We need a withdrawable vacuum circuit breaker for our 800 mm indoor cubicles, about 1,500 a year. Customers are substations and factories, where the breaker gets dust and the odd night of condensation. It's three-pole, 12 kV, 50 Hz, 1,250 A, 31.5 kA for 4 s and 80 kA peak, with 42 kV for a minute and 75 kV impulse, tested to IEC 62271-100. They expect 10,000 operations. Closing should take under 70 ms, opening under 50 ms, and it must be ready to close again within 15 s. Control supply is 220 V, AC or DC, and a man alone must still be able to close and open it when that supply is dead.

The cubicle is fixed. Rails take 36 mm wheels, 650 over the wheels and 320 apart front to back; the front locks into slots at 685 overall. Fixed contacts are 49 mm round, phases 210 apart, upper and lower rows 275 apart, the lower row 269 above the rails. Travel from test to service is 200 mm, with our standard crank (14 mm square, 28 mm outside) in at most 25 turns. Somebody will lean on that crank, so it must survive 25 N m. The shutters are worked at 640 overall, and there's a 58-pin control socket and a sliding earth contact under the truck. Keep it under 720 high, 750 deep and 120 kg. A closed breaker must not move more than 5 mm from either end position, it must not close in between, and a closed earthing switch must keep it out of service.

We're a normal switchgear maker: sheet metal, welding, machining and coating in house, and suppliers for castings, forgings, mouldings, resin, stampings, sintering, extrusions, ceramics and vacuum brazing.

The designer's answer:

**What the cubicle leaves open**

Rails, slots, contacts and crank fix the outline. Free are the poles, the source of closing energy, the frame and the interlocks. The working loads are:

- Contacts: 3.3 kN on each closed pair, to hold them together at the current peak.
- Racking: 800 N to push six contacts home.
- Abuse: 25 N m on the crank, which I estimate at 6.7 kN along the screw after friction.
- Heat: at an estimated 45 micro-ohms a pole, 3 × 1250² × 45e-6 = 211 W.

**Four choices that set the layout**

| Choice | Taken | Alternative | Why it loses |
|---|---|---|---|
| Poles | Interrupter cast into epoxy | Bare interrupter in an insulating cage | An 88 mm bottle at 210 pitch leaves 122 mm of air before any clamp is added, and dust settles on its surface |
| Closing energy | Spring, wound by motor or hand | Solenoid acting directly | 90 J in about 30 ms is 3 kW, or 14 A at 220 V, and nobody can close it by hand |
| Racking screw | Two-start, lead 10 | Single start, pitch 5 | 200 / 5 = 40 turns; the limit is 25 |
| Frame | Welded sheet of 3 and 4 mm | Iron casting with 5 mm walls | Over half as heavy again where the sheet is 3 mm, against a 120 kg limit |

The mechanism stands in front of the poles, with its rockers under their deck. Four inner plates divide it into five bays side by side: opening spring, tripping, cam, closing and winding, closing spring. All of it fits under the 485 mm roof.

**The current path**

Each pole runs tulip, arm, terminal, interrupter, flexible strap, terminal, arm, tulip. Outside the interrupter, the strap has the smallest plain section: 46 × 8 = 368 mm², or 3.4 A/mm². It is an S of copper foils with 79 mm free, of which the closed pole needs 75.

The contacts are 58 mm copper-chromium discs on slotted cups. The slots lead the current round and make an axial field that keeps the arc diffuse. The gap is 10 mm and the springs compress a further 3.5 mm. Fourteen disc springs in each rod press with 2.1 kN at touch and 3.1 kN closed; air pressure on the bellows adds about 0.15 kN.

**Ninety joules, and where they go**

The closing spring works between 0.9 and 2.1 kN over a crank stroke of 60 mm: 1.5 kN × 0.06 m = 90 J. Contact springs take 3 × 2.6 kN × 3.5 mm = 27 J and the opening spring about 18 J. The rest covers speed and friction. The spring crank is a 150 mm disc and serves as flywheel, carrying the cam through the contact springs.

Cam, roller lever, link, main shaft and toggles drive three rockers with equal arms of 90 mm. Moving 13.5 mm takes them through only 8.6 degrees, so the rods run nearly straight.

The gear motor gives 40 N m at 14 rpm. Through a 13:25 chain that is about 73 N m after losses, against some 50 N m needed, and one wheel turn takes 60 / 7.28 = 8.2 s. At full charge a fixed lifter throws the drive pawl out, so a coasting motor cannot push on the latch. A hand crank turns the same gearbox.

**Letting go with a light push**

Closing and tripping each use a half-shaft, turned 16 degrees by a paddle. The solenoid pushes with 60 N, 40 mm from the axis: 2.4 N m against the roughly 1.1 N m needed. Buttons push the same paddles, so both work without supply. Each coil and the motor has its own bridge rectifier, so either supply can drive them.

**Interlocks that read position from one block**

A block stays on the screw's tail, fixed relative to the beam, while the tray travels past it. Its place in the tray therefore tells where the truck is.

- Between end positions it lifts a plate, whose slide stands behind the closing paddle.
- With the breaker closed, the middle rocker lowers a stop beside the block. The truck can leave either end by 3 mm.
- A closed earthing switch pushes a bar into the block's way, also within 3 mm.
- Forks on the beam's tongues hold two studs on the tray until the tongues are fully out in the cubicle's slots.

**Pieces, materials and processes**

| Family | Material | Process and what it asks |
|---|---|---|
| Tray | S355, 3 mm | Laser, brake; reliefs between end walls and sides |
| Beam | S355 tube 40 × 25 × 3 | Sawn, milled; 5 mm apron welded on |
| Frame plates | S235 | Laser, brake, weld; tabs locate the inner plates |
| Cover, shield, baffles | Aluminium 5754, 1.5 and 2 mm | Laser, brake, TIG weld, powder coat |
| Pole bodies, rods, sleeves | Cast epoxy | Pressure gelation; the pole's core must draw downward, with 0.5 degree draft |
| Stems, cups | Oxygen-free copper | Turned; brazed under vacuum |
| Tulip fingers | Copper | Stamped: 144 × 1,500 = 216,000 a year |
| Rocker, crank and arm cheeks | S355 | Stamped; the fewer drive and lever cheeks are laser cut |
| Closing cam, pawls, half-shafts, rocker and lever pivots | 16MnCr5 | Cut or turned, case-hardened, ground |
| Main shaft | 42CrMo4 | Turned, induction-hardened, ground |
| Lead nut | Phosphor bronze | Sawn, bored, threaded |
| Buttons, flags | ABS | Injection moulded, with draft |

Bought: gear motor, chain, needle bearings, roller backstop, shock absorber, solenoids, switches, rectifiers, disc springs, plug and conduit.

**Order of assembly**

1. Weld the frame's core. Bore bearing seats and ream pivots in line while its ends are open, then weld on the side plates, coat, and press in bearings.
2. Thread the main shaft through its cranks from the left and pin them. Fit rockers, lever, control board and limit switches, then the cam shaft from the right.
3. Fit strut, motor, chain, releases and auxiliary switch. The closing spring goes in slack and is loaded by running its nuts down 42 mm.
4. Braze the interrupters, cast the poles, clamp the straps and screw in the rods. Turn each pole's plunger onto its rod eye, bolt on the poles, set gap and wipe, then add the arms.
5. Build the truck and bolt it underneath. Fit plug, cover, baffles and shield.

**Check against the brief**

| Target | Verdict |
|---|---|
| 1,250 A, 31.5 kA for 4 s, 80 kA peak, 42 and 75 kV, IEC 62271-100 | 4 s missed by calculation: uncooled, the strap's 368 mm² would heat from 100 to about 360 °C, against the 200 °C that IEC 60865-1 recommends for bare copper. It needs about 550 mm², or 12 mm of foils. The rest is to be tested |
| Dust and condensation | To be tested |
| 10,000 operations | To be tested |
| Close under 70 ms, open under 50 ms | To be tested; contacts should touch about 30 ms after the latch lets go |
| Ready within 15 s | Met by calculation after winding by motor: 8.2 s on DC. If idle hand cranking has left the pawl just past its notch, an idle turn and 186 degrees of winding take up to 60 / 7.28 × 546 / 360 = 12.5 s on DC, and about 12.5 × 220 / 198 = 13.9 s on AC, which is to be timed. A motor of 10 rpm would need 29% less power, but up to 17.5 s |
| 220 V AC or DC; hand operation | Met by hand, and on DC at 220 V. At 70%, where IEC 62271-1 still asks for tripping, 2.4 × 0.7² = 1.2 N m barely exceeds the 1.1 needed: the trip needs a stronger coil or a softer paddle spring. To be tested on AC, where the rectifiers give a mean of only 198 V |
| Wheels, slots, contacts, shutters | Met: 650 and 320, 685, 210 and 275 with the lower row at 269, 640 |
| Control socket, earth contact | Met: 58-pin plug, copper bar under the tray |
| 200 mm in 25 turns | Met: 20 turns, on a 14 mm square in a 30 mm bore |
| 25 N m on the crank | To be tested; beam stress estimated at 325 MPa, close to the 355 MPa yield. The section at its holes is to be worked out first, and the 3 mm wall thickened if it falls short |
| Interlocks, 5 mm | Met for travel: 3 mm. Met in between: the lifted slide overlaps the closing paddle by about 5 mm. Their strength against 25 N m on the crank is to be calculated, then tested |
| 720 high, 750 deep | Met: about 650 high and, with the conduit, 670 deep |
| 120 kg | Not shown: 117.5 kg is an estimate; to be weighed. With cover, shield and baffles in steel, about 7.8 kg with what is welded to them, the pieces would add up to 122.5 kg. In aluminium of the same thickness they are 7.8 × (1 − 2.7 / 7.85), or about 5 kg, lighter, but they cost more and dent more easily. That leaves only 2.5 kg for wires, paint, the thicker straps, tolerances and a motor heavier than the 2.3 kg assumed; if they take more, the frame must be lightened |
| 1,500 a year | Processes chosen for it; not costed |

**Weak spots**

- The linkage is rigid and not mechanically trip-free. Against a held trip the contacts touch, then part as the cam passes. The buyer has yet to be asked about that.
- In the closed pole, the earthed spring cup comes within 67 mm of the live strap screw. The field there must be calculated before release, and the impulse test must prove that gap.
- The backstop sees an estimated 83 of its 90 N m when the shaft swings back after closing. That is too close for an estimate: unless measurement confirms it, a larger one must go in.
- A worn pole is replaced whole.

design.py (build123d, millimetres) builds the pieces and their assembly, and ends with product, the parts list, where each made piece names the folder of its shop programs. Its other words: bodies: what moves as one, the first standing still; joins: how the copies of a body hold; joints: a tree, each at 0 in the pose drawn; stops: copies that meet at the end of a range; loops: pins that close a linkage; couples: gears, screws, belts and cables; followers: pushed along until they touch; springs: their two ends; cables: drawn only; order: each copy with the way it comes from, and how far; show: about six seconds of the product at work; stands: false if it is held, hung or bolted down; mounted: what a wall, door or bench holds; part_of: the larger machine; yearly: how many are made in a year; spec: the ratings, loads, sizes and flows of such a product; drives: what moves each axis; tools: tool points with their payload; harnesses: wires and cables with their ends, holds and runs, cut to length; fills: oil, gas, sand, potting or vacuum in a vessel, not drawn. Part 1 of 8:

FILE: design.py
"""Withdrawable vacuum circuit breaker, 12 kV 1250 A 31.5 kA, for an 800 mm cubicle.

x runs to the right, y from the face of the truck's beam to the contacts, z up. Points of the mechanism are (y, z);
its angles run from +y to +z. It stands open, discharged and in test position.
"""

import math

from build123d import *


def polar(centre, radius, angle):
    return (centre[0] + radius * math.cos(math.radians(angle)), centre[1] + radius * math.sin(math.radians(angle)))


def heading(a, b):
    return math.degrees(math.atan2(b[1] - a[1], b[0] - a[0])) % 360


def reach(pivot, arm, other, link, side):
    """The angle of an arm whose end lies the length of a link from another point."""
    far = math.dist(pivot, other)
    return (heading(pivot, other) + side * math.degrees(math.acos((arm**2 + far**2 - link**2) / (2 * arm * far)))) % 360


def turned(point, centre, angle):
    return polar(centre, math.dist(centre, point), heading(centre, point) + angle)


def pitch_radius(teeth):
    return CHAIN_PITCH / 2 / math.sin(math.pi / teeth)


O = (0, 0)
SIDES = (-1, 1)
LEFT, RIGHT, FRONT, BACK, DOWN, UP = (-1, 0, 0), (1, 0, 0), (0, -1, 0), (0, 1, 0), (0, 0, -1), (0, 0, 1)
ON, UNDER = (Align.CENTER, Align.CENTER, Align.MIN), (Align.CENTER, Align.CENTER, Align.MAX)
SHEET = 3
RUN, TIGHT = 0.06, 0.05  # play of a pin or journal, taken off the shaft; interference of a bearing's seat
CLEAR = {3: 3.4, 4: 4.5, 5: 5.5, 6: 6.6, 8: 9, 10: 11, 12: 13.5, 16: 17.5}
PITCH = {3: 0.5, 4: 0.7, 5: 0.8, 6: 1, 8: 1.25, 10: 1.5, 12: 1.75, 16: 2}
HEXAGON = {3: (5.5, 2, 2.4), 4: (7, 2.8, 3.2), 5: (8, 3.5, 4.7), 6: (10, 4, 5.2), 8: (13, 5.3, 6.8), 10: (16, 6.4, 8.4), 12: (18, 7.5, 10.8), 20: (30, 12.5, 10)}  # flats, head, nut
WELD_NUT, THIN_NUT = {5: (10, 4), 12: (19, 10)}, {6: (10, 3), 12: (18, 6)}  # DIN 929, ISO 4035: flats, high
PAN = {3: (5.6, 2.4), 4: (8, 3.1), 5: (9.5, 3.7)}  # head: across, high
COUNTERSUNK = {3: 6.72, 5: 11.2}  # ISO 10642: across the head
WASHER = {3: (3.2, 7, 0.5), 8: (8.4, 16, 1.6), 10: (10.5, 20, 2), 12: (13, 24, 2.5), 16: (17, 30, 3)}
LOCK_WASHER = {4: (4.1, 7.6, 0.9), 5: (5.1, 9.2, 1.2), 6: (6.1, 11.8, 1.6), 10: (10.2, 18.1, 2.2), 12: (12.2, 21.1, 2.5)}  # DIN 127 B, pressed flat
CONICAL = {6: (6.4, 14, 1.5), 10: (10.5, 23, 2.5), 12: (13, 29, 3), 16: (17, 24, 2)}  # washers of joints that carry current, pressed flat
SAFETY_WASHER = (6.4, 10, 0.7)
NYLON_RING = {5: (7.5, 6.2), 6: (9.4, 7), 8: (12.2, 9.2), 10: (15, 11.4)}  # ISO 7040: across, the nut's whole height
E_CLIP = {3.2: (7, 0.6), 5: (11, 0.7), 8: (16, 1), 12: (23, 1.3)}  # by groove: across, thick
PRESS_NUT = (8.7, 2, 6.4, 0.9)  # M5: body across and high, shank across and long
SMALL_PIN = (3.6, 6, 36)  # spring pin: bore, across, long
LEAD_IN, WELD_PLAY = 0.5, 0.2
EDGE_BREAK = 0.3  # on pieces too large to tumble
QUENCH_R, UNDERCUT = 0.5, (2, 0.3)  # loaded inside corners of hardened pieces: their radius, or at a ground shank a round groove, wide and deep

# Truck
TRUCK_Z, WHEEL_Z, RACK_STROKE, RACK_LEAD = 29, 25, 200, 10  # the beam passes 2 over the rails that the wheels run on
BEAM_W, BEAM_D, BEAM_H, BEAM_WALL, BEAM_R = 652, 25, 40, 3, 4.5  # with its welded apron it bears the 6.7 kN of 25 N m on the crank
TRAY_X, TRAY_BACK, TRAY_BOTTOM, TRAY_TOP, TRAY_LIP_X = 300, 395, 4, 48, 245
TRAY_FLOOR = TRAY_BOTTOM + SHEET
TRAY_HOLES = [(189, 7), (169, 7), (144, 4), (114, 4)]  # left wall: y, diameter
WHEEL_X, WHEEL_YS, WHEEL_D, WHEEL_FLANGE, WHEEL_W = 325, (50, 370), 36, 41, 22
AXLE_D, AXLE_HEAD, AXLE_HEAD_H, AXLE_SHANK, AXLE_THREAD, AXLE_SOCKET = 14.98, 23, 3, 10, 17, (8, 5.5)
AXLE_SHOULDER, AXLE_HOLE = WHEEL_X - WHEEL_W - TRAY_X, AXLE_SHANK + 0.2
HOOK_X, HOOK_L, HOOK_W = 342, 65, 46
TONGUE_X, TONGUE_IN, TONGUE_T, TONGUE_H, TONGUE_STROKE = 342.5, 171, 8, 24, 20
HANDLE_XS, HANDLE_D, HANDLE_OUT, HANDLE_R, HANDLE_TAP = (180, 272), 10, 24, 12, 12
HANDLE_LEG = HANDLE_OUT + (BEAM_D - TONGUE_T) / 2
HANDLE_SLOT, HANDLE_SLOT_XS = (TONGUE_STROKE + HANDLE_D, HANDLE_D + 1), [s * (x - TONGUE_STROKE / 2) for s in SIDES for x in HANDLE_XS]
GUIDE_XS, GUIDE_T = (213, 314), 15
CATCH_D, CATCH_NECK, CATCH_POCKET, CATCH_PLAY = 9, 6, 14, 1.5  # the last: how far the tray may stand off the beam with the tongues still free
CATCH_YS, CATCH_STROKE = (BEAM_WALL + 0.8, (BEAM_D - TONGUE_T) / 2 - CATCH_PLAY), CATCH_PLAY + TONGUE_T + 0.2
CATCH_HEAD, CATCH_RELIEF, CATCH_SLOT, CATCH_SEAT = BEAM_WALL + 0.4, 1.5, (1.5, 1.2), 4.2
APRON_X, APRON_NOSE_X, APRON_OUT, APRON_T, APRON_R = 153, 119, 34, 5, 7.5
SEAT_X, BLOCK_SCREW_X, SEAT_POCKET = 129, 58, (15.2, 2)  # the pocket of the tongue's spring: across, deep
SEAT_FLOOR = SEAT_X + GUIDE_T / 2 - SEAT_POCKET[1]
APRON_SCREW_XS = (-SEAT_X, -BLOCK_SCREW_X, BLOCK_SCREW_X)
GUIDE_SCREW_XS = [s * x for s in SIDES for x in (SEAT_X, *GUIDE_XS)]
APRON_HOLES = [(s * x, z) for s in SIDES for x in (107, 135) for z in (10, -9)] + [(-81, 0), (-44, -9)]
APRON_SLOT_X, APRON_SLOT = 137, (20, 7)
SOCKET_SCREW_X, SOCKET_FLANGE, SOCKET_L, SOCKET_FLAT, SOCKET_CHAMFER = 26, 8, 31, 17.6, 5
SCREW_D, SCREW_ROOT, NUT_BORE, NUT_ROOT, SCREW_BACKLASH = 20, 14.5, 15, 20.5, 0.25  # ISO 2904 Tr20x10 (P5), left hand
SCREW_BLOCK_W, SCREW_BLOCK_BAR, SCREW_RELIEF, TAIL_D, TAIL_L = 130, (15, 30, 1), 23, 14, 17
TRAY_STUD_X, TRAY_STUD_HOLE, TRAY_STUD_THREAD = 84, 16, (8, 15)  # by these studs the drawn tongues lock the tray to the beam
TRAY_STUD_FLATS, TRAY_STUD_NECK, TRAY_STUD_STEPS = 13, 7, (2.5, 10.5, 14)  # steps: the ends of collar, neck and head
LOCK_BAR_T, LOCK_BAR_PLAY, LOCK_BAR_EDGE, LOCK_BAR_LUG = 5, 0.3, 10, 9
LOCK_BAR_FORK = (TRAY_STUD_X + TRAY_STUD_HOLE / 2 + 0.5, SEAT_X - GUIDE_T / 2 - 1.5, 12)  # from, to, over the axis
SCREW_END, SCREW_SQUARE, SQUARE_L, SCREW_COLLAR_R = -34, 14, 16, 12
NUT_Y, NUT_L, NUT_W, NUT_H, SLIDER_L, SLIDER_X, SLIDER_LEDGE, SLIDER_TOP = 32, 40, 56, 38, 30, 22, 38, 46
NUT_BOLTS = [(s * 20, NUT_Y + y) for s in SIDES for y in (8, 32)]
SLIDER_Y, RACK_PLAY = NUT_Y + NUT_L + RACK_STROKE, 3  # the last: how far the truck leaves an end position before an interlock stops it
SCREW_TAIL = SLIDER_Y + SLIDER_L + 0.3
POSITION_X, POSITION_H, POSITION_STROKE, POSITION_SCREW = -47, 27, 4, 19
POSITION_RAMP = (7, 11)  # deep, long; each plunger stands at the edge by which it leaves the sliding block's flat
POSITION_YS = (SLIDER_Y + SLIDER_L - POSITION_RAMP[1] - 0.5, SLIDER_Y + POSITION_RAMP[1] + 0.5 - RACK_STROKE)
LOCK_PIVOT, LOCK_YS, LOCK_Z, RAMP = (144, 18), (50, SLIDER_Y - 0.3), 30.3, (11, 8, 8)  # ramp: wide, long, high
LOCK_CLIP_YS = (BEAM_D + SHEET + 0.1, LOCK_YS[0] - 1.2, LOCK_YS[0] + SHEET + 0.2, TRAY_BACK - SHEET - 1.1)
EARTH_X, EARTH_YS, EARTH_L = -170, (110, 220, 330), 300
BAR_T, BAR_W, BAR_FOOT_W, BAR_RISER, BAR_Z, BAR_SPRING_Z, BAR_STROKE = 5, 20, 36, 250, 34, 21, 12  # earthing switch interlock
BAR_BACK, BAR_FLOOR, BAR_TAB, GUIDE_BUSH = SLIDER_Y - 8, TRAY_FLOOR + 0.1, (14, 10), (8.2, 12, 6)
BAR_OUT, BAR_NOSE = BAR_STROKE + 1, 16  # its tongue stands out of the tray's right wall; its nose stops the sliding block
BAR_Y, BAR_STUDS = BAR_BACK - BAR_W / 2, [(x, BAR_BACK - BAR_FOOT_W / 2) for x in (42, 206)]
GATE_X, GATE_W, GATE_YS, GATE_STUD_YS, GATE_SPRING_Z = 56, 26, (BAR_BACK + BAR_STROKE + 0.5, 373), (292, 336), 24  # its gate
GUIDE_STUDS = BAR_STUDS + [(GATE_X, y) for y in GATE_STUD_YS]
TRUCK_BOLTS = [(s * 260, y) for s in SIDES for y in (100, 375)]  # standard truck holes, 520 by 275

# Frame
FRAME_X, FRAME_FRONT, FRAME_BACK, ROOF_Z = 290, 8, 394, 485
INNER_X = FRAME_X - SHEET
WALL_Y, KNEE_Z, DECK_Y, DECK_Z = 171, 271, 217, 120
DECK_SKIRT, SKIRT_WINDOW, SKIRT_WINDOW_Z = 64, (70, 24), 94  # a spanner reaches each rod's eye through a window
LIFT_HOLE, LIFT_D = (137, 449), 32
SIDE_HOLES = {-1: [(117, 234), (103, 113), (104, 412)], 1: [(112, 430), (112, 420), (144, 385), (141, 277), (105, 110), (184, 133)]}
BOND_SCREW, LUG_T = (110, 362), 0.8
PLATE_T, PLATE_FRONT, OUTER_PLATE_X, MIDDLE_PLATE_X = 4, 12, 191, 40
OUTER_FACE, MIDDLE_FACE = OUTER_PLATE_X + PLATE_T / 2, MIDDLE_PLATE_X + PLATE_T / 2
SILL_Y, SILL_W = 35, 30
SILL_TOP = TRAY_TOP + SHEET + PLATE_T
WIRE_HOLE, GROMMET = (149, 464), (20, 13, 23)  # hole, bore, flange
RIB_X, REAMER_HOLE = 15, 22
TAB_L, TAB_H, PLATE_TAB_ZS, RIB_TAB_YS = 20, 2.5, (300, 440), (256, 364)  # they locate plates and ribs in the wall for welding
INTERLOCK_X, INTERLOCK_YS, INTERLOCK_ZS, INTERLOCK_LIFT = MIDDLE_FACE + 0.2, (55, 75), (105, 215), 7

# Covers
COVER_T, COVER_Y, COVER_BOTTOM, CREASE_X, WING_ANGLE, COVER_BACK = 1.5, -8, 52, 195, 7, 65
OVERLAY_X, OVERLAY_ZS, OVERLAY_T = 191, (60, 481), 0.5
BUTTON_X, BUTTON_Z, BUTTON_W, BUTTON_H, BUTTON_STROKE = 71, 271, 35, 31, 14
BUTTON_LEDGE = (BUTTON_Z - BUTTON_H / 2 - 0.4, 14)  # its top, and the height of its foot
FLAG_XS, WINDOW = (0, 111), (32, 24)
COUNTER_Z, COUNTER_WINDOW = 347, (21, 10)
PORT, PORT_D = (161, 208), 22
COVER_SCREW_X, COVER_SCREW_Z, LUG_BACK = 277, 65, 18
COVER_BOLTS, COVER_HOLES = [(41, 449), (41, 274)], [(35, 478), (35, 470), (35, 259), (35, 210)]
SHIELD_T, SHIELD_X, SHIELD_Y, SHIELD_TOP, SHIELD_BACK = 2, 319, 68, 632, 105
SHIELD_SCREWS = [(x, 90) for x in (-255, -85, 85, 255)]
BAFFLE_FRONT, BAFFLE_BACK, BAFFLE_ZS, BAFFLE_IN = 17, 101, (82, 624), 276
BAFFLE_SCREWS = [(86, z) for z in (130, 280, 460)]
BAFFLE_BOLT = (301, 501)
LOCK_X, LOCK_FRONT, LOCK_BOTTOM, LOCK_TAB_XS, LOCK_TOP = 257, -14, 512, (274, 297), 646
SHUTTER_YS, SHUTTER_Z, SHUTTER_H, SHUTTER_OUT, SHUTTER_TAB = (266, 440), 118, 80, 30, 13
SHUTTER_BOLT_YS, SHUTTER_ROW = (287, 354), 16

# Control plug and conduit
PLUG_AT, PLUG_TILT, PLUG_ROLL = (-2, -4, ROOF_Z), 22, 5
PLUG_L, PLUG_W, PLUG_H, PLUG_GLAND_Z, PLUG_GLAND_L, STIRRUP_PIVOT, STIRRUP_DIMPLE = 150, 64, 71, 50, 16, (102, 11), (103, 31)
ELBOW_AT, ELBOW_H, ELBOW_L = (-110, 41.5), 20.5, 39
ELBOW_SCREWS = [(25, s * 17) for s in SIDES]
CONDUIT_D, CONDUIT_ROOT, CONDUIT_BORE, CONDUIT_PITCH, CONDUIT_GRIP = 33, 29.5, 27, 7, 12
SADDLE_D, SADDLE_W, SADDLE_EAR, SADDLE_SCREWS = 40, 52, 7, [(CONDUIT_GRIP / 2, s * 22) for s in SIDES]
CONDUIT_WAY = [(-205, 41.5, 510), (-256, 35, 512), (-290, 6, 507), (-298, -30, 495), (-272, -54, 485), (-228, -52, 483), (-166, -33, 491), (-105, -3, 506)]

# Poles
POLE_XS, POLE_Y, POLE_D, POLE_SHOULDER = (-210, 0, 210), 316, 112, 541
ARM_LOW, ARM_SPACING = 276, 275
ARM_HIGH = ARM_LOW + ARM_SPACING
FOOT_W, FOOT_L, FOOT_H = 124, 146, 42
NECK_R, POLE_TOP, CROWN_R, SHOULDER_EDGE, NECK_BLEND = 41, 591, 36, 2.5, 3
BOSS_R, BOSS_L, FOOT_BLEND = 36, 85, 2.5
BOSSES = [(ARM_LOW, 40, 4), (ARM_HIGH, 39, 2.5)]  # height, radius at the pole's axis, blend
SPINE_W, SPINE_L, SHED_ZS, SHED_OUT = 76, 70, [172 + 13.5 * k for k in range(5)], 6
POLE_BORE_R, STRAP_ROOM, POLE_DRAFT = 41, (27, 60), 0.5
SKIRT_T, SKIRT_GAP, SKIRT_ZS = 3, 4, (DECK_Z + 10, DECK_Z + 62)  # it hangs in the pole's mouth, for 250 of creepage from the lower terminal to the deck
INSERTS, INSERT_D, INSERT_L, INSERT_WAIST, INSERT_TAP = [(a * 46, b * 55) for a in SIDES for b in SIDES], 18, 28, (10, 16), 23
ARM_D, ARM_BORE, CAGE_Z, ARM_LIP = 49, 38, 170, (2.5, 1.5)  # from drawn tube 50 x 6
ARM_ROOT, ARM_SEAM = 16, 10  # the root's length with its spigot, and to the weld
SLEEVE_RING, SLEEVE_RING_Z = (46, 3), 137  # O-ring: bore, cord
SLEEVE_ROOT_R, SLEEVE_R, SLEEVE_CAP_R, SLEEVE_MOUTH_R, SLEEVE_CAP, SLEEVE_L = 42, 28.5, 48.5, 46, 146, 194
FINGERS, FINGER_T, FINGER_R, FINGER_TIP, CAGE_T, CAGE_SEAT, CAGE_ROOT, GARTER_AT, GARTER_D = 24, 4, 38, 28, 3, 45, 30, (-8, 16), 5  # tulip 49
CAGE_FLOAT, FINGER_LAND = (1, 0.8), (13, 22.5)  # the cage's play each way, across and along the arm: the tulip follows a contact 2 off centre
TERMINAL_D, TERMINAL_FLAT, LOWER_FLAT, UPPER_NOSE, LOWER_NOSE, STRAP_SCREW_Y = 44, 16, 11, -22, 38, 47
TERMINAL_WAIST, TERMINAL_TAP, TERMINAL_TOP, UPPER_FLAT_Y, LOWER_FLAT_Y = (68, 74), 26, 12, 20, 63
TERMINAL_POCKET, TERMINAL_FLOOR, TERMINAL_CAP_D, TERMINAL_CAP_H = 30, -6, 32, 6

# Vacuum interrupter and insulating rod
GAP, WIPE = 10, 3.5
BOTTLE_Z, BOTTLE_D, CERAMIC_BORE, CERAMIC_L, CAP_D, CAP_H, CAP_T, CAP_R, BUFFER_D = 360, 88, 76, 140, 84, 14, 1.5, 6, 93
BOTTLE_TOP, BUFFER_BOND = BOTTLE_Z + CERAMIC_L + 2 * CAP_H, 0.02  # the last: the film of adhesive between buffer and resin
STEM_FLANGE = (37, 4)  # across, thick
STEM_D, STEM_COLLAR, STEM_Z, STEM_SPIGOT, STEM_FLAT, STEM_FLAT_L, STEM_TAP = 28, 30, 318, (20, 4), 12, 70, 28
CONTACT_D, CONTACT_T, CUP_H, CONTACT_Z = 58, 4, 18, 442
CUP_WALL, CUP_FLOOR, SUPPORT = 7, 6, (21, 28, 12)
SLOTS, SLOT_W, SLOT_LEAN, SLOT_AT = 6, 1.5, 22, (15, 0, 12.5)  # the last: the middle of the saw cut's floor
SLOT_MOUTH = (10.5, 3, 1.3)  # a cut across each slot's mouth leaves its lip 1 thick: where, wide, deep
BELLOWS, BELLOWS_L = (50, 37), 50
ARC_SHIELD_D, ARC_SHIELD_ZS, ARC_SHIELD_HOLE, LEDGE, SCREEN_T = 70, (-30, 46), 46, 4, 1
GUIDE_HOLE, GUIDE_L, GUIDE_PLAY = 36, 22, (0.13, 0.04, 0.32)  # play a side: at the foot, at the waist in the key's middle, at the top
GUIDE_KEY, GUIDE_WALL, GUIDE_RIB, GUIDE_GLUE = (28, 22, 20), 3, (4, 8), 0.1  # key: radius, to its flats, deep; ribs: from and to y
GUIDE_CORNER, GUIDE_ROOT = 1.9, 1  # radii: of the pockets' corners at their mouths; round the sleeve, inside the end cap's hole
STRAP_W, STRAP_T, STRAP_FOIL = 46, 8, 0.1
STRAP_YS, STRAP_R = (-16, 38.5, 14.5, 58), 7  # the corners of its S: 79 lie free between the clamps, of which the closed pole needs 75
STRAP_BOLT, STRAP_BOLT_TAP = (19, 32, 30), (4, 24)  # flats, body, thread; its own thread, from and to
ROD_TOP, SPRING_CUP_Z, SPRING_CUP_D, SPRING_CUP_L, CUP_DOME, CUP_THREAD, CUP_CAP_H = 270, 124, 42, 55, 11, 35, 10
ROD_FOOT, ROD_SHEDS = (36, 32.5, 8), [(142 + 14 * k, tip) for k, tip in enumerate((36, 36, 36, 36, 33, 29, 25, 22))]  # foot: radius, to its spanner flats, high
PLUNGER_D, PLUNGER_HEAD, STACK_L, STACK_DISCS, DISC_SPRING_T, STACK_POCKET = 20, 5, 28, 14, 1.5, 8
PLUNGER_FOOT, PLUNGER_FLATS, PLUNGER_TAP = 19.5, (17, 6), 24  # its lower end, over the rocker's pin; flats: across, high
ROD_EYE, ROD_EYE_RELIEF, ROD_EYE_TIP = (-12, 10), (9.4, 3), 35  # from the rocker's pin; relief: across, long
CUP_BORE, CUP_WAIST, CUP_RELIEF, STACK_BORE, STUD_D, STUD_WAIST, STUD_L = 32, (16, 26), 3, 16, 16, (-10, -20), 19
STACK_TOP, STUD_COLLAR = CUP_CAP_H + PLUNGER_HEAD + STACK_L, STEM_Z - STRAP_T - CONICAL[12][2] - STRAP_BOLT[1] - ROD_TOP

# Linkage from the rockers to the cam
PLUNGER_BUSH_D, PLUNGER_BUSH_L = 23, 5.5
FORK, CHEEK_T, LINK_T, PIN_D, PIVOT_D, EYE_R, ROLLER_R = 12.6, 6, 12, 10, 16, 11, 13
CHEEK_X, FORK_OUT = (FORK + CHEEK_T) / 2, FORK / 2 + CHEEK_T
LINK_BUSH, PIVOT_BUSH, ROLLER_BEARING, PIN_HEAD = (PIN_D, 12, LINK_T), (PIVOT_D, 18, 25), (PIN_D, 14, LINK_T), (2, 2.5)
FRAME_PLAY, NEEDLE_PLAY = 1.2, 0.02  # along an axis, for the welding and coat of two plates; off a needle bearing's journal
SHIM = (30.1, 42, 1.2)  # DIN 988; chosen between 0.1 and 2 for each frame, to set a shaft's end play
LINK_GRIP, ROCKER_GRIP, LEVER_GRIP = 2 * FORK_OUT + 0.2, 2 * RIB_X + PLATE_T + FRAME_PLAY, 2 * MIDDLE_FACE + FRAME_PLAY
SHAFT_D, HUB_D, HUB_L, COLLAR_D, CROSS_PIN_D, SPIGOT_D = 30, 40, 31, 46, 8, 24
HOUSING_D, HOUSING_SEAT, NEEDLE_D, NEEDLE_L, BACKSTOP_L, JOURNAL_D = 48, 44, 37, 20, 30, SHAFT_D - NEEDLE_PLAY
ROCKER, MAIN, LEVER, CAM = (226, 86), (136, 176), (138, 342), (85, 395)
ROCKER_ARM = POLE_Y - ROCKER[0]
ROCKER_TILT = math.degrees(math.asin((GAP + WIPE) / 2 / ROCKER_ARM))
ROD_PIN, ROCKER_PIN = polar(ROCKER, ROCKER_ARM, -ROCKER_TILT), polar(ROCKER, ROCKER_ARM, 180 - ROCKER_TILT)
CRANK_R, POLE_LINK = 34, 63.5
CRANK_OPEN = reach(MAIN, CRANK_R, ROCKER_PIN, POLE_LINK, -1)
MAIN_SWING = reach(MAIN, CRANK_R, polar(ROCKER, ROCKER_ARM, 180 + ROCKER_TILT), POLE_LINK, -1) - CRANK_OPEN
CRANK_PIN = polar(MAIN, CRANK_R, CRANK_OPEN)
DRIVE_R, DRIVE_LEAD, DRIVE_LINK = 50, -63, 134
DRIVE_PIN = polar(MAIN, DRIVE_R, CRANK_OPEN + DRIVE_LEAD)
LEVER_R, LEVER_ROLLER_R, LEVER_SPREAD = 72, 55, -32
LEVER_OPEN = reach(LEVER, LEVER_R, DRIVE_PIN, DRIVE_LINK, -1)
LEVER_SWING = reach(LEVER, LEVER_R, turned(DRIVE_PIN, MAIN, MAIN_SWING), DRIVE_LINK, -1) - LEVER_OPEN
LEVER_PIN, CAM_ROLLER = polar(LEVER, LEVER_R, LEVER_OPEN), polar(LEVER, LEVER_ROLLER_R, LEVER_OPEN + LEVER_SPREAD)
SPRING_X, DAMPER_X, PAWL_X = 250, -154, -117
ARM_R, ARM_OPEN, LATCH_OPEN = 56, 163, 134
ARM_PIN, LATCH_PIN = polar(MAIN, ARM_R, ARM_OPEN), polar(MAIN, ARM_R, LATCH_OPEN)
ARMS = [(-SPRING_X, ARM_OPEN), (DAMPER_X, ARM_OPEN), (PAWL_X, LATCH_OPEN)]
HUBS = [(x, CRANK_OPEN) for x in POLE_XS] + ARMS
MAIN_ENDS = (-268, 228)
DAMPER_PRESSED, DAMPER_BLOCK_H, DAMPER_BLOCK_YS, DAMPER_BLOCK_Z = 11.5, 30, (-18, 22), ARM_PIN[1] + EYE_R
STAY_W, STAY_Z = 50, 208
RACK_STOP, RACK_STOP_ARM, RACK_STOP_BITE = (30, 72), 66, 4.5  # the racking stop's pivot; its pin's arm on the middle rocker; how deep it stands before the sliding block
RACK_STOP_TUBE = (17, 20)  # of its spacers
RACK_STOP_PINS = [polar(ROCKER, RACK_STOP_ARM, 180 + s * ROCKER_TILT) for s in SIDES]  # open, closed
RACK_STOP_OPEN, RACK_STOP_CLOSED = [heading(RACK_STOP, pin) for pin in RACK_STOP_PINS]

# Charging shaft and its drive
CUT_OFF, CHARGED, CAM_NOSE = 186, 192, 340  # degrees of the shaft; past dead centre the spring takes it on to the latch
CAM_RISE = [(197, 0), (207, 0.75), (232, 1), (242, 0.6), (278, 0.6), (290, 0)]  # degrees, and how steep the cam is there: less so once the contact springs bear; the latch resets in the dwell that follows
CAM_ENDS, CAM_T = (-58, 214.5), 11
THROW, ANCHOR_D, ANCHOR_NECK, CLOSING_ANCHOR_Z, OPENING_ANCHOR_Z = 30, 18, 15, 85, 427
THROW_PIN, STRUT_FOOT = (CAM[0], CAM[1] + THROW), (CAM[0], CLOSING_ANCHOR_Z)
HOOK_GROOVE = (15, 7)  # root, and width
YOKE_L, YOKE_SCREW_X, YOKE_SCREW_L, BRIDGE_T, BRIDGE_YS, BRIDGE_Z = 48, 14, 70, 8, (-12, 24), OPENING_ANCHOR_Z + 18
CAM_PIN_X, STOP_FINGER_X, FLAG_CAM_X, CHAIN_X, SPRING_CRANK_X, SPRING_CRANK_T = 22, 53, 93.5, 141, 204.5, 20
FLYWHEEL_R, FLYWHEEL_GAP = 75, (-10, 39)  # the gap lets drill and punch reach the cross pins
STRUT_BUSH, STRUT_SPACER, STRUT_EYE = (ANCHOR_D, 20, 20), (18.2, 24, 25), 32
STRUT_THREAD, STRUT_GUIDE = (20, 100), (14, 248)  # across, and to how far under the crank pin
STRUT_FORK, STRUT_TUBE_L, STRUT_SEAT, STRUT_SPRING_L = (28, -10, 18), 128, (5, 6), 231  # fork: across, from, to; seat: flange, spigot
STRUT_SPRING_Z = CLOSING_ANCHOR_Z + STRUT_FORK[2] + STRUT_SEAT[0]
STRUT_BORE_FLOOR, STRUT_VENT = STRUT_FORK[2] + 10, 6
CRANK_PIN_L = SPRING_X - SPRING_CRANK_X + (SPRING_CRANK_T + STRUT_BUSH[2]) / 2 + 0.5
CHAIN_PITCH, CHAIN_ROLLER, CHAIN_LINKS, TEETH, CHAIN_CENTRES = 12.7, 8.51, 46, (25, 13), 169.7  # 08B-1
CHAIN_RATIO, CHAIN_ANGLE, SPROCKET_PIN_X = TEETH[0] / TEETH[1], 263, -16
CHAIN_RADII = [pitch_radius(teeth) for teeth in TEETH]
CHAIN_LEAN = math.degrees(math.asin((CHAIN_RADII[0] - CHAIN_RADII[1]) / CHAIN_CENTRES))
MOTOR_OUT = polar(CAM, CHAIN_CENTRES, CHAIN_ANGLE)
GEARBOX_W, MOTOR_Z, HAND_RATIO, HAND_SHAFT_YS = 35, 146, 20, (-5, 80)  # the chain's pins pass the drive pawl by 3, and the gearbox, on the side of the connecting link's clip, by 4.5
MOTOR_BOLTS = [(y, z) for y in (40, 90) for z in (124, 243)]
WHEEL_HUB, SPROCKET_HUB, MOTOR_SHAFT_D, TOOTH_W = (86, -11.4, 46, 21), (37, -24.4, 37, 3.6), 16, 7.2  # hubs: across and end on the left, then on the right
WHEEL_BUSH, DISC_R, NOTCH_R = (SHAFT_D, 34, 25), 25, 19.5
DISC_X, NOTCH_AT = WHEEL_HUB[1] - 0.2 - LINK_T / 2, CHAIN_ANGLE - 90 + CHAIN_LEAN + 3 * 360 / TEETH[0]  # from the chain's middle; the notch's face lies in line with a tooth gap
DRIVE_PAWL, DRIVE_PAWL_EYE, DRIVE_PAWL_HORN, HORN_R = (22.5, -27), 9.5, (2, -24), 3  # its pivot, with the notch's face along y; its horn, from the pivot
DRIVE_PIN_SEAT = (15, WHEEL_HUB[1] + LINK_T)  # the counterbore for the head of the pawl's pin: across, floor
DRIVE_SPRING_X, DRIVE_SPRING_ARM, DRIVE_SPRING_POST = WHEEL_HUB[1] - 3.65, 14.5, 14
DRIVE_PAWL_LIFT, LIFTED_AT, LIFTER_T = 16, 195, 10  # it has left the notch from 11 degrees of lift, before the shaft has reached its latch
HORN_LIFTED = turned((DRIVE_PAWL[0] + DRIVE_PAWL_HORN[0], DRIVE_PAWL[1] + DRIVE_PAWL_HORN[1]), DRIVE_PAWL, -DRIVE_PAWL_LIFT)
LIFTER = polar(CAM, math.dist(O, HORN_LIFTED) + 2 * HORN_R, NOTCH_AT + LIFTED_AT + heading(O, HORN_LIFTED))

# Releases, drawn for the closing side; the trip side is the same, turned over about the buttons' middle
HALF_SHAFT, HALF_D, RELEASE_TURN = (60, 321), 16, 16
FINGER_PLAY, TAIL_PLAY = 0.6, 0.3  # by which the stop finger and the pawl's tail pass the flats
OVERLIFT, RESET_PLAY = 1, 1  # the cam lifts the latch roller past the pawl; the pawl swings on past its half-shaft, which can then turn back
RELEASE_OUT, RELEASE_WEB, RELEASE_ZS, RELEASE_PIN = 130, 42, (251, 300), (96, 274)
RELEASE_BOLTS, RELEASE_BACK, RELEASE_STEP = [(62, 261), (84, 305)], 125, (100, 258)
LATCH_BAR_SECTION = (10, 20, 1)  # deep, high, corner
SOLENOID, SOLENOID_SIZE, SOLENOID_STROKE, SOLENOID_N = (105, 281), (30, 46), 11, 60
PADDLE_XS, PADDLE_T, PADDLE_FLAT, PADDLE_BOTTOM, PADDLE_SCREW_XS = (63, 109), 1.5, 6, 262, (74, 98)
PADDLE_Y = HALF_SHAFT[0] - PADDLE_FLAT - PADDLE_T
PADDLE_SPRING_X, PADDLE_SPRING_SEAT, HALF_GROOVE = 86, RELEASE_PIN[0] - 2, RELEASE_OUT - SHEET - 1.8
SPRING_GUIDE_D, SPRING_GUIDE_GRIP, PADDLE_SLOT = 4, RELEASE_PIN[0] + PIN_D / 2 + 0.5 - RELEASE_WEB, (5.5, 4.5)  # the pin inside each paddle's spring
BUTTON_FACE, BUTTON_D, BUTTON_WALL, BUTTON_ROD, BUSH_L, BUSH_BORE, BUSH_SEAT = -9.5, 12, 2, 8, 13, 6, 10
BUTTON_SHOULDER = RELEASE_WEB - BUSH_L - BUTTON_STROKE
SET_COLLAR, RELEASE_SPACERS = (PIN_D, 20, 10), [(10.2, 14, length) for length in (16, 5)]  # closing interlock and pawl each lie between a collar and a spacer
TRIP_SHAFT, PAWL, LATCH_BAR = [(y, 2 * BUTTON_Z - z) for y, z in (HALF_SHAFT, RELEASE_PIN, RELEASE_STEP)]
STOP_FINGER_R = math.dist(CAM, HALF_SHAFT) - FINGER_PLAY
STOP_FINGER_AT = reach(CAM, STOP_FINGER_R, HALF_SHAFT, HALF_D / 2, -1) - CHARGED
PAWL_T, PAWL_SLOPE, PAWL_SEAT_Y, PAWL_SPRING_Z, PAWL_SEAT_D, PADDLE_SEAT_D = 10, 4, 67, 247, 8, 7.5
PAWL_BUSH, PAWL_STOP_D = (PIN_D, 12, PAWL_T), 6
PAWL_BUFFER = (PAWL_STOP_D, 14, 14)  # the pawl sinks 1 into it, and the half-shaft is home before the pawl comes back
PAWL_TAIL_R = math.dist(PAWL, TRIP_SHAFT) - TAIL_PLAY
CLOSING_NOTCH, TRIP_NOTCH = [(x, wide + 2, heading(HALF_SHAFT, pivot) - RELEASE_TURN - 90) for x, wide, pivot in ((STOP_FINGER_X, LINK_T, CAM), (-PAWL_X, PAWL_T, RELEASE_PIN))]
LATCHED_ROLLER = turned(LATCH_PIN, MAIN, MAIN_SWING)
PAWL_FORCE = heading(LATCHED_ROLLER, PAWL) + PAWL_SLOPE  # the roller's thrust passes the pivot, and throws the pawl out
PAWL_FACE = [polar(polar(LATCHED_ROLLER, ROLLER_R + OVERLIFT, PAWL_FORCE), d, PAWL_FORCE - 90) for d in (-4.5, 3.5)]
PAWL_SWING = heading(PAWL, PAWL_FACE[1]) - reach(PAWL, math.dist(PAWL, PAWL_FACE[1]), MAIN, ARM_R + ROLLER_R, -1)
PAWL_STOP = turned((PAWL[0] + 12 + PAWL_BUFFER[1] / 2, PAWL[1] - 12), PAWL, PAWL_SWING)
TRIP_HELD = RELEASE_TURN - math.degrees(math.acos(PAWL_TAIL_R / math.dist(PAWL, TRIP_SHAFT)))  # the tripped pawl's tail lies on the flat

# Closing interlock: it turns on the closing release's pin, and is worked by a tappet on the main shaft
BLOCKER_X, BLOCKER_NOSE, BLOCKER_TAIL, BLOCKER_EYE = 107.5, (200, 212), (75, 7), (4, 26)  # nose: between these angles; tail: long, wide
BLOCKER_R = RELEASE_PIN[0] - PADDLE_Y - PADDLE_T - 0.7
TAPPET_R, TAPPET_NOSE_R, TAPPET_OPEN = 42, 6, 88
BLOCKER_OPEN, BLOCKER_CLOSED = [heading(RELEASE_PIN, polar(MAIN, TAPPET_R, TAPPET_OPEN + swing)) for swing in (0, MAIN_SWING)]
MAIN_PINS = HUBS + [(BLOCKER_X, TAPPET_OPEN)]

# Indicators and controls
FLAG, FLAG_R, FLAG_W, FLAG_SECTOR, FLAG_WEB_X = (36, 403), 38, 42, (113, 201), -20
FLAG_HUB, FLAG_BORE, FLAG_FLAT, DRAFT = (FLAG_WEB_X - 4.8, FLAG_WEB_X + 10.8), 6, 2, 0.6
SWITCH_LEVER_X = FLAG_HUB[0] - SHEET
FLAG_ARM_R, FLAG_ARM_OPEN, FLAG_PIN_R, FLAG_LINK, FLAG_LINK_T = 60, 178, 28, 86, 2
FLAG_ARM_PIN = polar(LEVER, FLAG_ARM_R, FLAG_ARM_OPEN)
FLAG_PIN_AT = reach(FLAG, FLAG_PIN_R, FLAG_ARM_PIN, FLAG_LINK, -1)
FLAG_PIN = polar(FLAG, FLAG_PIN_R, FLAG_PIN_AT)
FLAG_CAM_R, FLAG_NOTCH_R, NOSE_ARM, NOSE_R = 40, 20, 35, 4
FLAG_CAM_T, FLAG_CAM_HUB = 7, (38, 13)  # hub: across, long
FLAG_CAM_PIN_X = (FLAG_CAM_T + FLAG_CAM_HUB[1]) / 2
NOSE_AT = reach(FLAG, NOSE_ARM, CAM, FLAG_CAM_R + NOSE_R, -1)
NOSE_SWING = reach(FLAG, NOSE_ARM, CAM, FLAG_NOTCH_R + NOSE_R, -1) - NOSE_AT
FLAG_NOTCH_AT = heading(CAM, FLAG) + math.degrees(math.asin(NOSE_ARM / math.dist(CAM, FLAG))) - CUT_OFF
CAM_PINS = [(CAM_PIN_X, 0), (STOP_FINGER_X, STOP_FINGER_AT), (FLAG_CAM_X + FLAG_CAM_PIN_X, FLAG_NOTCH_AT), (SPRING_CRANK_X, 270), (CHAIN_X + DISC_X, NOTCH_AT)]
FLAG_BRACKET_X, FLAG_BRACKET_YS, FLAG_BRACKET_FOOT = 86, (16, 52), 20
CHARGE_LEVER_X, CHARGE_LEVER_T, CHARGE_HUB_D, FLAG_SEAT_L = 86.5, 2, 10, 8
CHARGE_TAB, CHARGE_SCREW = (17, 30, 19), polar(O, 28, 142)  # the tab before the limit switches: from and to what radius, long; the flag's screw
CHARGE_ROLLER, CHARGE_STUD = (1, 5, 1), (4, 6)  # lengths of the cam follower's collar, roller and head; its stud: thread, long
HOOK_HOLE, HOOK_EYE_R = 3, 4
CHARGE_HOOK, CHARGE_ANCHOR = polar(FLAG, 27, 163), (10, 354)  # the holes of the lever's spring, in lever and bracket
LIMIT_PRESSED, LIMIT_FREE = 8.9, 10.8  # the plunger's tip, from the switch's middle
LIMIT_AT, LIMIT_T, LIMIT_HOLES = polar(polar(FLAG, 30, FLAG_SECTOR[0]), -LIMIT_PRESSED, FLAG_SECTOR[0] + 90), 10.3, [(11.1, 5.15), (-11.1, -5.15)]
LIMIT_TAB_Y, LIMIT_TAB_ZS, LIMIT_MAGNET = 17.9, (-5.5, -1, 3.5), ((8, -2), 7)
AUX_SIZE, AUX_SCREW, AUX_WAFERS, AUX_TABS, AUX_POCKET = (90, 40, 44), 15, [-28 - 8 * k for k in range(8)], (15, 5, -5, -15), 4  # tabs: two of the make contact, two of the break
COUNTER_Y, COUNTER_SIZE, COUNTER_SCREW_X, COUNTER_PIVOT = 8, (28, 26, 22), 9, (10, 349)
SHELF_SCREWS = [(19, 312), (19, 323)]
RECTIFIER_W, RECTIFIER_H, RECTIFIER_TAB = 28.5, 11, (6.3, 0.8, 11)  # KBPC case, with tabs to DIN 46244
RECTIFIER_TABS = {name: (8.2 * u, 8.2 * v) for name, u, v in (("AC1", 1, 1), ("AC2", -1, -1), ("P", -1, 1), ("N", 1, -1))}
RECTIFIERS = [(32, 228), (32, 325), (32, 192)]  # of closing coil, trip coil and motor, each on the middle plate beside its load
BOARD_AT, BOARD_SIZE, BOARD_T, STANDOFF_L = (-122, 385), (116, 150), 1.6, 10
BOARD_HOLES, BOARD_PITCH = [(a * 52, b * 69) for a in SIDES for b in SIDES], 5.08
POSITION_NETS = ["TEST_A", "TEST_B", "SERVICE_A", "SERVICE_B"]
TERMINALS = {  # the board's plug-in terminals: column and row of pin 1, and the nets
    "J1": (0, 0, POSITION_NETS + ["CLOSE_A", "CLOSE_B", "TRIP_A", "TRIP_B", "MOTOR_B", "MOTOR_A", "MOTOR_A", "CHARGED"]),  # pin 11 feeds the cubicle's control switch
    "J2": (8, 22, ["IN_PLACE", "CLOSE_COIL", "CLOSE_A", "PUMP", "TRIP_A", "TRIP_COIL", "TRIP_COIL", "TRIP_B"]),
    "J3": (13, 0, ["CHARGED", "MOTOR_A", "MOTOR_RUN", "MOTOR_RUN", "MOTOR_B", "CLOSE_B", "CLOSE_COIL"]),
    "J4": (0, 22, POSITION_NETS + ["PERMIT", "IN_PLACE"]),
}
TIE_TAB_Y, TIE_TAB_Z, MOUNT_W, MOUNT_H, LOOM_D, HOOD_CLAMP_X = ELBOW_AT[1] - 11, ROOF_Z - 14, 19, 4.5, 20.3, 14

# Coil springs: wire, outside, working coils, free length
COILS = {
    "closing": (8, 58, 16, 273),
    "opening": (6.5, 54, 18, 212),  # 390 N open, 700 N closed
    "tongue": (1.2, 14, 8, 45),  # 11 N locked, 36 N drawn in
    "catch": (0.4, 3.8, 18, 30),
    "earthing interlock": (0.8, 8, 20, 31),
    "earthing gate": (0.8, 11.5, 7, 38),
    "closing interlock": (0.8, 8, 36, 44),  # 5 N open, 3 N closed
    "paddle": (0.8, 7, 24, 57),  # on a guide pin; 12 N at rest, 24 N released; it turns the trip half-shaft back in 6 ms, while the cam still holds the contacts closed
    "pawl": (1.2, 7, 16, 35.5),  # 70 N tripped, 40 N latched
    "drive pawl": (0.8, 7, 24, 32),
    "button": (0.8, 10.5, 9, 36),  # it stands on the end of the button's boss; 5 N at rest, 12 N pressed
    "charge lever": (0.6, 6, 36, 33),  # 5 N discharged, 2 N charged
}
EYE_OUT = 4  # of the screwed eyes of the interlocks' springs
DRIVE_HOOKS = (DRIVE_PAWL[1] + EYE_OUT, DRIVE_SPRING_POST - 0.35)
INTERLOCK_HOOKS = (BAR_RISER + BAR_T / 2 + EYE_OUT, TRAY_X - SHEET - EYE_OUT)
BLOCKER_HOOKS, BLOCKER_SPRING_Z = (RELEASE_PIN[0] + BLOCKER_EYE[0] + EYE_OUT, WALL_Y - SHEET - EYE_OUT), RELEASE_PIN[1] + BLOCKER_EYE[1]


# Sketches

def outline(points):
    """A closed outline through (u, v) or (u, v, corner radius); ("arc", (u, v)) bows the side that it stands in."""
    corners = []
    for k, point in enumerate(points):
        if point[0] == "arc":
            corners[-1][3] = Vector(*point[1])
            continue
        here = Vector(*point[:2])
        if len(point) < 3 or not point[2]:
            corners.append([here, None, here, None])
            continue
        a, b = [(Vector(*p[:2]) - here).normalized() for p in (points[k - 1], points[(k + 1) % len(points)])]
        half = math.acos(a.dot(b)) / 2
        leg = point[2] / math.tan(half)
        corners.append([here + a * leg, here + (a + b).normalized() * point[2] * (1 / math.sin(half) - 1), here + b * leg, None])
    with BuildSketch(mode=Mode.PRIVATE) as sketch:
        with BuildLine():
            for (start, middle, end, bow), following in zip(corners, corners[1:] + corners[:1]):
                if middle is not None:
                    ThreePointArc(start, middle, end)
                if bow is not None:
                    ThreePointArc(end, bow, following[0])
                elif (following[0] - end).length > 1e-6:
                    Line(end, following[0])
        make_face()
    return sketch.sketch


def folded(points, thick, radius=None):
    """The section of a sheet that is folded along this middle line; the inside radius is one thickness unless given."""
    radius, line = radius or thick, [Vector(*p) for p in points]
    ways = [(b - a).normalized() for a, b in zip(line, line[1:])]
    faces = {1: [], -1: []}
    for point, before, after in zip(line, ways[:1] + ways, ways + ways[-1:]):
        mitre = Vector(-before.Y - after.Y, before.X + after.X) / (1 + before.dot(after))
        bend = before.cross(after).Z
        for side in SIDES:
            corner = point + mitre * side * thick / 2
            faces[side].append((corner.X, corner.Y, 0 if abs(bend) < 1e-9 else radius if bend * side > 0 else radius + thick))
    return outline(faces[-1] + faces[1][::-1])


def cut_edges(sheet, thick, holes_over=25):
    """The edges that a hand meets on a folded sheet: its rim and its open holes. They are raw as it comes from the laser."""
    leaves = [face for face in sheet.faces().filter_by(GeomType.PLANE) if 2 * face.area > thick * face.outer_wire().length]
    bends = sheet.faces().filter_by(GeomType.CYLINDER).edges().filter_by(GeomType.LINE)
    return [edge for leaf in leaves for wire in leaf.wires() if wire.length > math.pi * holes_over for edge in wire.edges() if edge not in bends]


def lever(eyes):
    """A plate round eyes (centre, outside radius, bore), listed anticlockwise."""
    normals = [heading(a[0], b[0]) - math.degrees(math.acos((a[1] - b[1]) / math.dist(a[0], b[0]))) for a, b in zip(eyes, eyes[1:] + eyes[:1])]
    points = []
    for (centre, radius, _), start, end in zip(eyes, normals[-1:] + normals, normals):
        points += [polar(centre, radius, start), ("arc", polar(centre, radius, start + (end - start) % 360 / 2)), polar(centre, radius, end)]
    with BuildSketch(mode=Mode.PRIVATE) as sketch:
        add(outline(points))
        add(circles([(centre, bore) for centre, _, bore in eyes if bore]), mode=Mode.SUBTRACT)
    return sketch.sketch


def circles(holes):
    """Circles from (centre, diameter)."""
    with BuildSketch(mode=Mode.PRIVATE) as sketch:
        for centre, diameter in holes:
            with Locations(centre):
                Circle(diameter / 2)
    return sketch.sketch


def each(centres, diameter):
    return [(centre, diameter) for centre in centres]


def between(u0, u1, v0, v1, radius=0):
    return outline([(u0, v0, radius), (u1, v0, radius), (u1, v1, radius), (u0, v1, radius)])


def flatted(r, flat):
    """A circle between two flats, which look along u."""
    v = math.sqrt(r**2 - flat**2)
    return outline([(flat, -v), (flat, v), ("arc", (0, r)), (-flat, v), (-flat, -v), ("arc", (0, -r))])


def half_section(points):
    """The half section (r, z) of a piece that is round about z."""
    return Plane.XZ * outline(points)


def mouth(r, z, way, size=LEAD_IN):
    """The two corners (r, z) of a bore's chamfer, from its face inward; way: along z into the bore."""
    return [(r + size, z), (r, z + way * size)]


def nose(r, z, way, size=LEAD_IN):
    """The same at a shaft's end."""
    return [(r - size, z), (r, z + way * size)]


def at_x(x):
    """The (y, z) plane at x; it extrudes to the right."""
    return Plane.YZ.offset(x)


def at_y(y):
    """The (x, z) plane at y; it extrudes to the front."""
    return Plane.XZ.offset(-y)


def at_z(z):
    return Plane.XY.offset(z)


def wing_y(x, depth=0):
    """The front cover's swept wing, so deep under its outer face."""
    return COVER_Y + (abs(x) - CREASE_X) * math.tan(math.radians(WING_ANGLE)) + depth / math.cos(math.radians(WING_ANGLE))


# Places

def along(point, way):
    """A piece's z axis along a way; its x axis points back, or to the right where it can't."""
    return Plane(origin=point, x_dir=RIGHT if way[1] else BACK, z_dir=way).location


def outward(x):
    return LEFT if x < 0 else RIGHT


def swung(x, point, angle=0):
    """A piece of the mechanism at x, turned about its axis."""
    return Pos(x, *point) * Rot(angle, 0, 0)


PLUG_PLACE = Pos(PLUG_AT) * Rot(0, -PLUG_TILT, 0) * Rot(PLUG_ROLL, 0, 0)


# Standard parts

def make_hex_bolt(d, length):
    flats, head, _ = HEXAGON[d]
    with BuildPart() as bolt:
        with BuildSketch():
            RegularPolygon(flats / 2, 6, major_radius=False)
        extrude(amount=head)
        revolve(half_section([O, (flats, 0), (flats, head - flats * 0.29), (flats / 2 - 0.1, head), (0, head)]), Axis.Z, mode=Mode.INTERSECT)
        Cylinder(d / 2, length, align=UNDER)
    return bolt.part


def make_cap_screw(d, length):
    across = {4: 7, 5: 8.5, 6: 10, 10: 16, 12: 18, 16: 24}[d]
    with BuildPart() as screw:
        revolve(half_section([(0, -length), (d / 2, -length), (d / 2, 0), (across / 2, 0), (across / 2, d, d / 10), (0, d)]), Axis.Z)
        with BuildSketch(at_z(d)):
            RegularPolygon(d * 0.41, 6, major_radius=False)
        extrude(amount=-0.55 * d, mode=Mode.SUBTRACT)
    return screw.part


def make_pan_screw(d, length):
    across, head = PAN[d]
    with BuildPart() as screw:
        revolve(half_section([(0, -length), (d / 2, -length), (d / 2, 0), (across / 2, 0), (across / 2, head, head * 0.6), (0, head)]), Axis.Z)
        with Locations((0, 0, head)):
            Box(d, d / 5, head, mode=Mode.SUBTRACT)
            Box(d / 5, d, head, mode=Mode.SUBTRACT)
    return screw.part


def make_button_screw(d, length):
    with BuildPart() as screw:
        revolve(half_section([(0, -length), (d / 2, -length), (d / 2, 0), (0.875 * d, 0), (0.875 * d, 0.08 * d), ("arc", (0.68 * d, 0.35 * d)), (0.35 * d, 0.55 * d), (0, 0.55 * d)]), Axis.Z)
        with BuildSketch(at_z(0.55 * d)):
            RegularPolygon(0.3 * d, 6, major_radius=False)
        extrude(amount=-0.35 * d, mode=Mode.SUBTRACT)
    return screw.part

def make_countersunk_screw(d, length):
    """Its head lies flush with z = 0."""
    head = COUNTERSUNK[d] / 2
    with BuildPart() as screw:
        revolve(half_section([(0, -length), (d / 2, -length), (d / 2, d / 2 - head), (head, 0), O]), Axis.Z)
        with BuildSketch():
            RegularPolygon(d / 3, 6, major_radius=False)
        extrude(amount=-0.4 * d, mode=Mode.SUBTRACT)
    return screw.part


def make_shoulder_screw(d, shoulder, thread, length):
    """The shoulder seats on z = 0."""
    with BuildPart() as screw:
        revolve(half_section([(0, -length), (thread / 2, -length), (thread / 2, 0), (d / 2, 0), (d / 2, shoulder), (d / 2 + 2, shoulder), (d / 2 + 2, shoulder + 3), (0, shoulder + 3)]), Axis.Z)
        with BuildSketch(at_z(shoulder + 3)):
            RegularPolygon(d / 4, 6, major_radius=False)
        extrude(amount=-2, mode=Mode.SUBTRACT)
    return screw.part


def make_cam_follower():
    """Its collar seats on z = 0."""
    (collar, roller, head), (stud, long) = CHARGE_ROLLER, CHARGE_STUD
    with BuildPart() as follower:
        Cylinder(stud / 2, long, align=UNDER)
        Cylinder(NOSE_R - 0.5, collar + roller + head, align=ON)
        extrude(at_z(collar) * circles([(O, 2 * NOSE_R)]), roller)
        with BuildSketch(at_z(collar + roller + head)):
            RegularPolygon(1.25, 6, major_radius=False)
        extrude(amount=-2, mode=Mode.SUBTRACT)
    return follower.part


def make_nut(d, kind=HEXAGON):
    flats, *_, high = kind[d]
    with BuildPart() as nut:
        with BuildSketch():
            RegularPolygon(flats / 2, 6, major_radius=False)
            Circle(d / 2, mode=Mode.SUBTRACT)
        extrude(amount=high)
    return nut.part


def make_lock_nut(d):
    body, (across, high), low = make_nut(d), NYLON_RING[d], HEXAGON[d][2]
    with BuildPart() as nut:
        add(body)
        revolve(half_section([(d / 2, low), (across / 2, low), (across / 2, high, d / 9), (d / 2, high)]), Axis.Z)
    return nut.part


def make_press_nut():
    across, high, shank, long = PRESS_NUT
    with BuildPart() as nut:
        Cylinder(across / 2, high, align=ON)
        Cylinder(shank / 2, long, align=UNDER)
        Hole(2.5)
    return nut.part


def make_press_stud(d, length):
    """Its head lies flush with z = 0."""
    with BuildPart() as stud:
        revolve(half_section([O, (d / 2, 0), *nose(d / 2, length, -1, d / 10)[::-1], (0, length)]), Axis.Z)
    return stud.part


def make_o_ring(bore, cord):
    with BuildPart() as ring:
        Torus((bore + cord) / 2, cord / 2)
    return ring.part


def make_ring(bore, outside, length):
    """Washers, needle bearings, spring pins, and the room of coil springs and bellows."""
    with BuildPart() as ring:
        Cylinder(outside / 2, length, align=ON)
        Hole(bore / 2)
    return ring.part


def coil(name, fitted):
    wire, outside = COILS[name][:2]
    return make_ring(outside - 2 * wire, outside, fitted)


def hooked_coil(name, ends):
    """It is drawn, as it is measured, from the middle of the wire in one hook to that in the other."""
    (wire, outside), fitted = COILS[name][:2], ends[1] - ends[0]
    r = (outside - wire) / 2
    with BuildPart(mode=Mode.PRIVATE) as spring:
        revolve(half_section([(r + s * wire / 2, z) for s, z in ((-1, 2 * r), (1, 2 * r), (1, fitted / 2), (-1, fitted / 2))]), Axis.Z)
        end = at_z(r) * circles([((r, 0), 0.98 * wire)])
        extrude(end, r + wire / 2)
        revolve(end, Axis((0, 0, r), BACK), 225)
        split(bisect_by=Plane.XY)
        mirror(about=at_z(fitted / 2))
    return spring.part


def make_e_clip(groove):
    across, thick = E_CLIP[groove]
    with BuildPart() as clip:
        Cylinder(across / 2, thick, align=ON)
        Hole(groove / 2)
        extrude(outline([(0, -0.4 * groove), (across, -0.55 * groove), (across, 0.55 * groove), (0, 0.4 * groove)]), thick, mode=Mode.SUBTRACT)
    return clip.part


def make_set_collar():
    blank = make_ring(*SET_COLLAR)
    with BuildPart() as collar:
        add(blank)
        extrude(at_x(0) * circles([((0, SET_COLLAR[2] / 2), 5)]), SET_COLLAR[1], mode=Mode.SUBTRACT)
    return collar.part


def make_set_screw(d, length):
    with BuildPart() as screw:
        revolve(half_section([O, (d / 2, 0), *nose(d / 2, -length, 1, d / 7)[::-1], (0, -length)]), Axis.Z)
        with BuildSketch():
            RegularPolygon(d / 4, 6, major_radius=False)
        extrude(amount=-d / 2, mode=Mode.SUBTRACT)
    return screw.part


def make_bush(bore, outside, length):
    """A wrapped bush, as large as it is before it is pressed in."""
    return make_ring(bore, outside + TIGHT, length)


def make_grommet():
    hole, bore, flange = (d / 2 for d in GROMMET)
    half = [(hole, PLATE_T / 2), (flange, PLATE_T / 2), (flange, PLATE_T / 2 + 2, 1.5), (bore, PLATE_T / 2 + 2, 1.5)]
    with BuildPart() as grommet:
        revolve(half_section(half + [(r, -z, *corner) for r, z, *corner in half[::-1]]), Axis.Z)
    return grommet.part


def make_tie_mount():
    with BuildPart() as mount:
        extrude(between(-MOUNT_W / 2, MOUNT_W / 2, -MOUNT_W / 2, MOUNT_W / 2, 2), 1.5)
        Box(9, 9, MOUNT_H, align=ON)
        with Locations([Pos(0, 0, 1.5) * Rot(0, 0, turn) for turn in (0, 90)]):
            Box(9, 5, 1.7, align=ON, mode=Mode.SUBTRACT)
    return mount.part
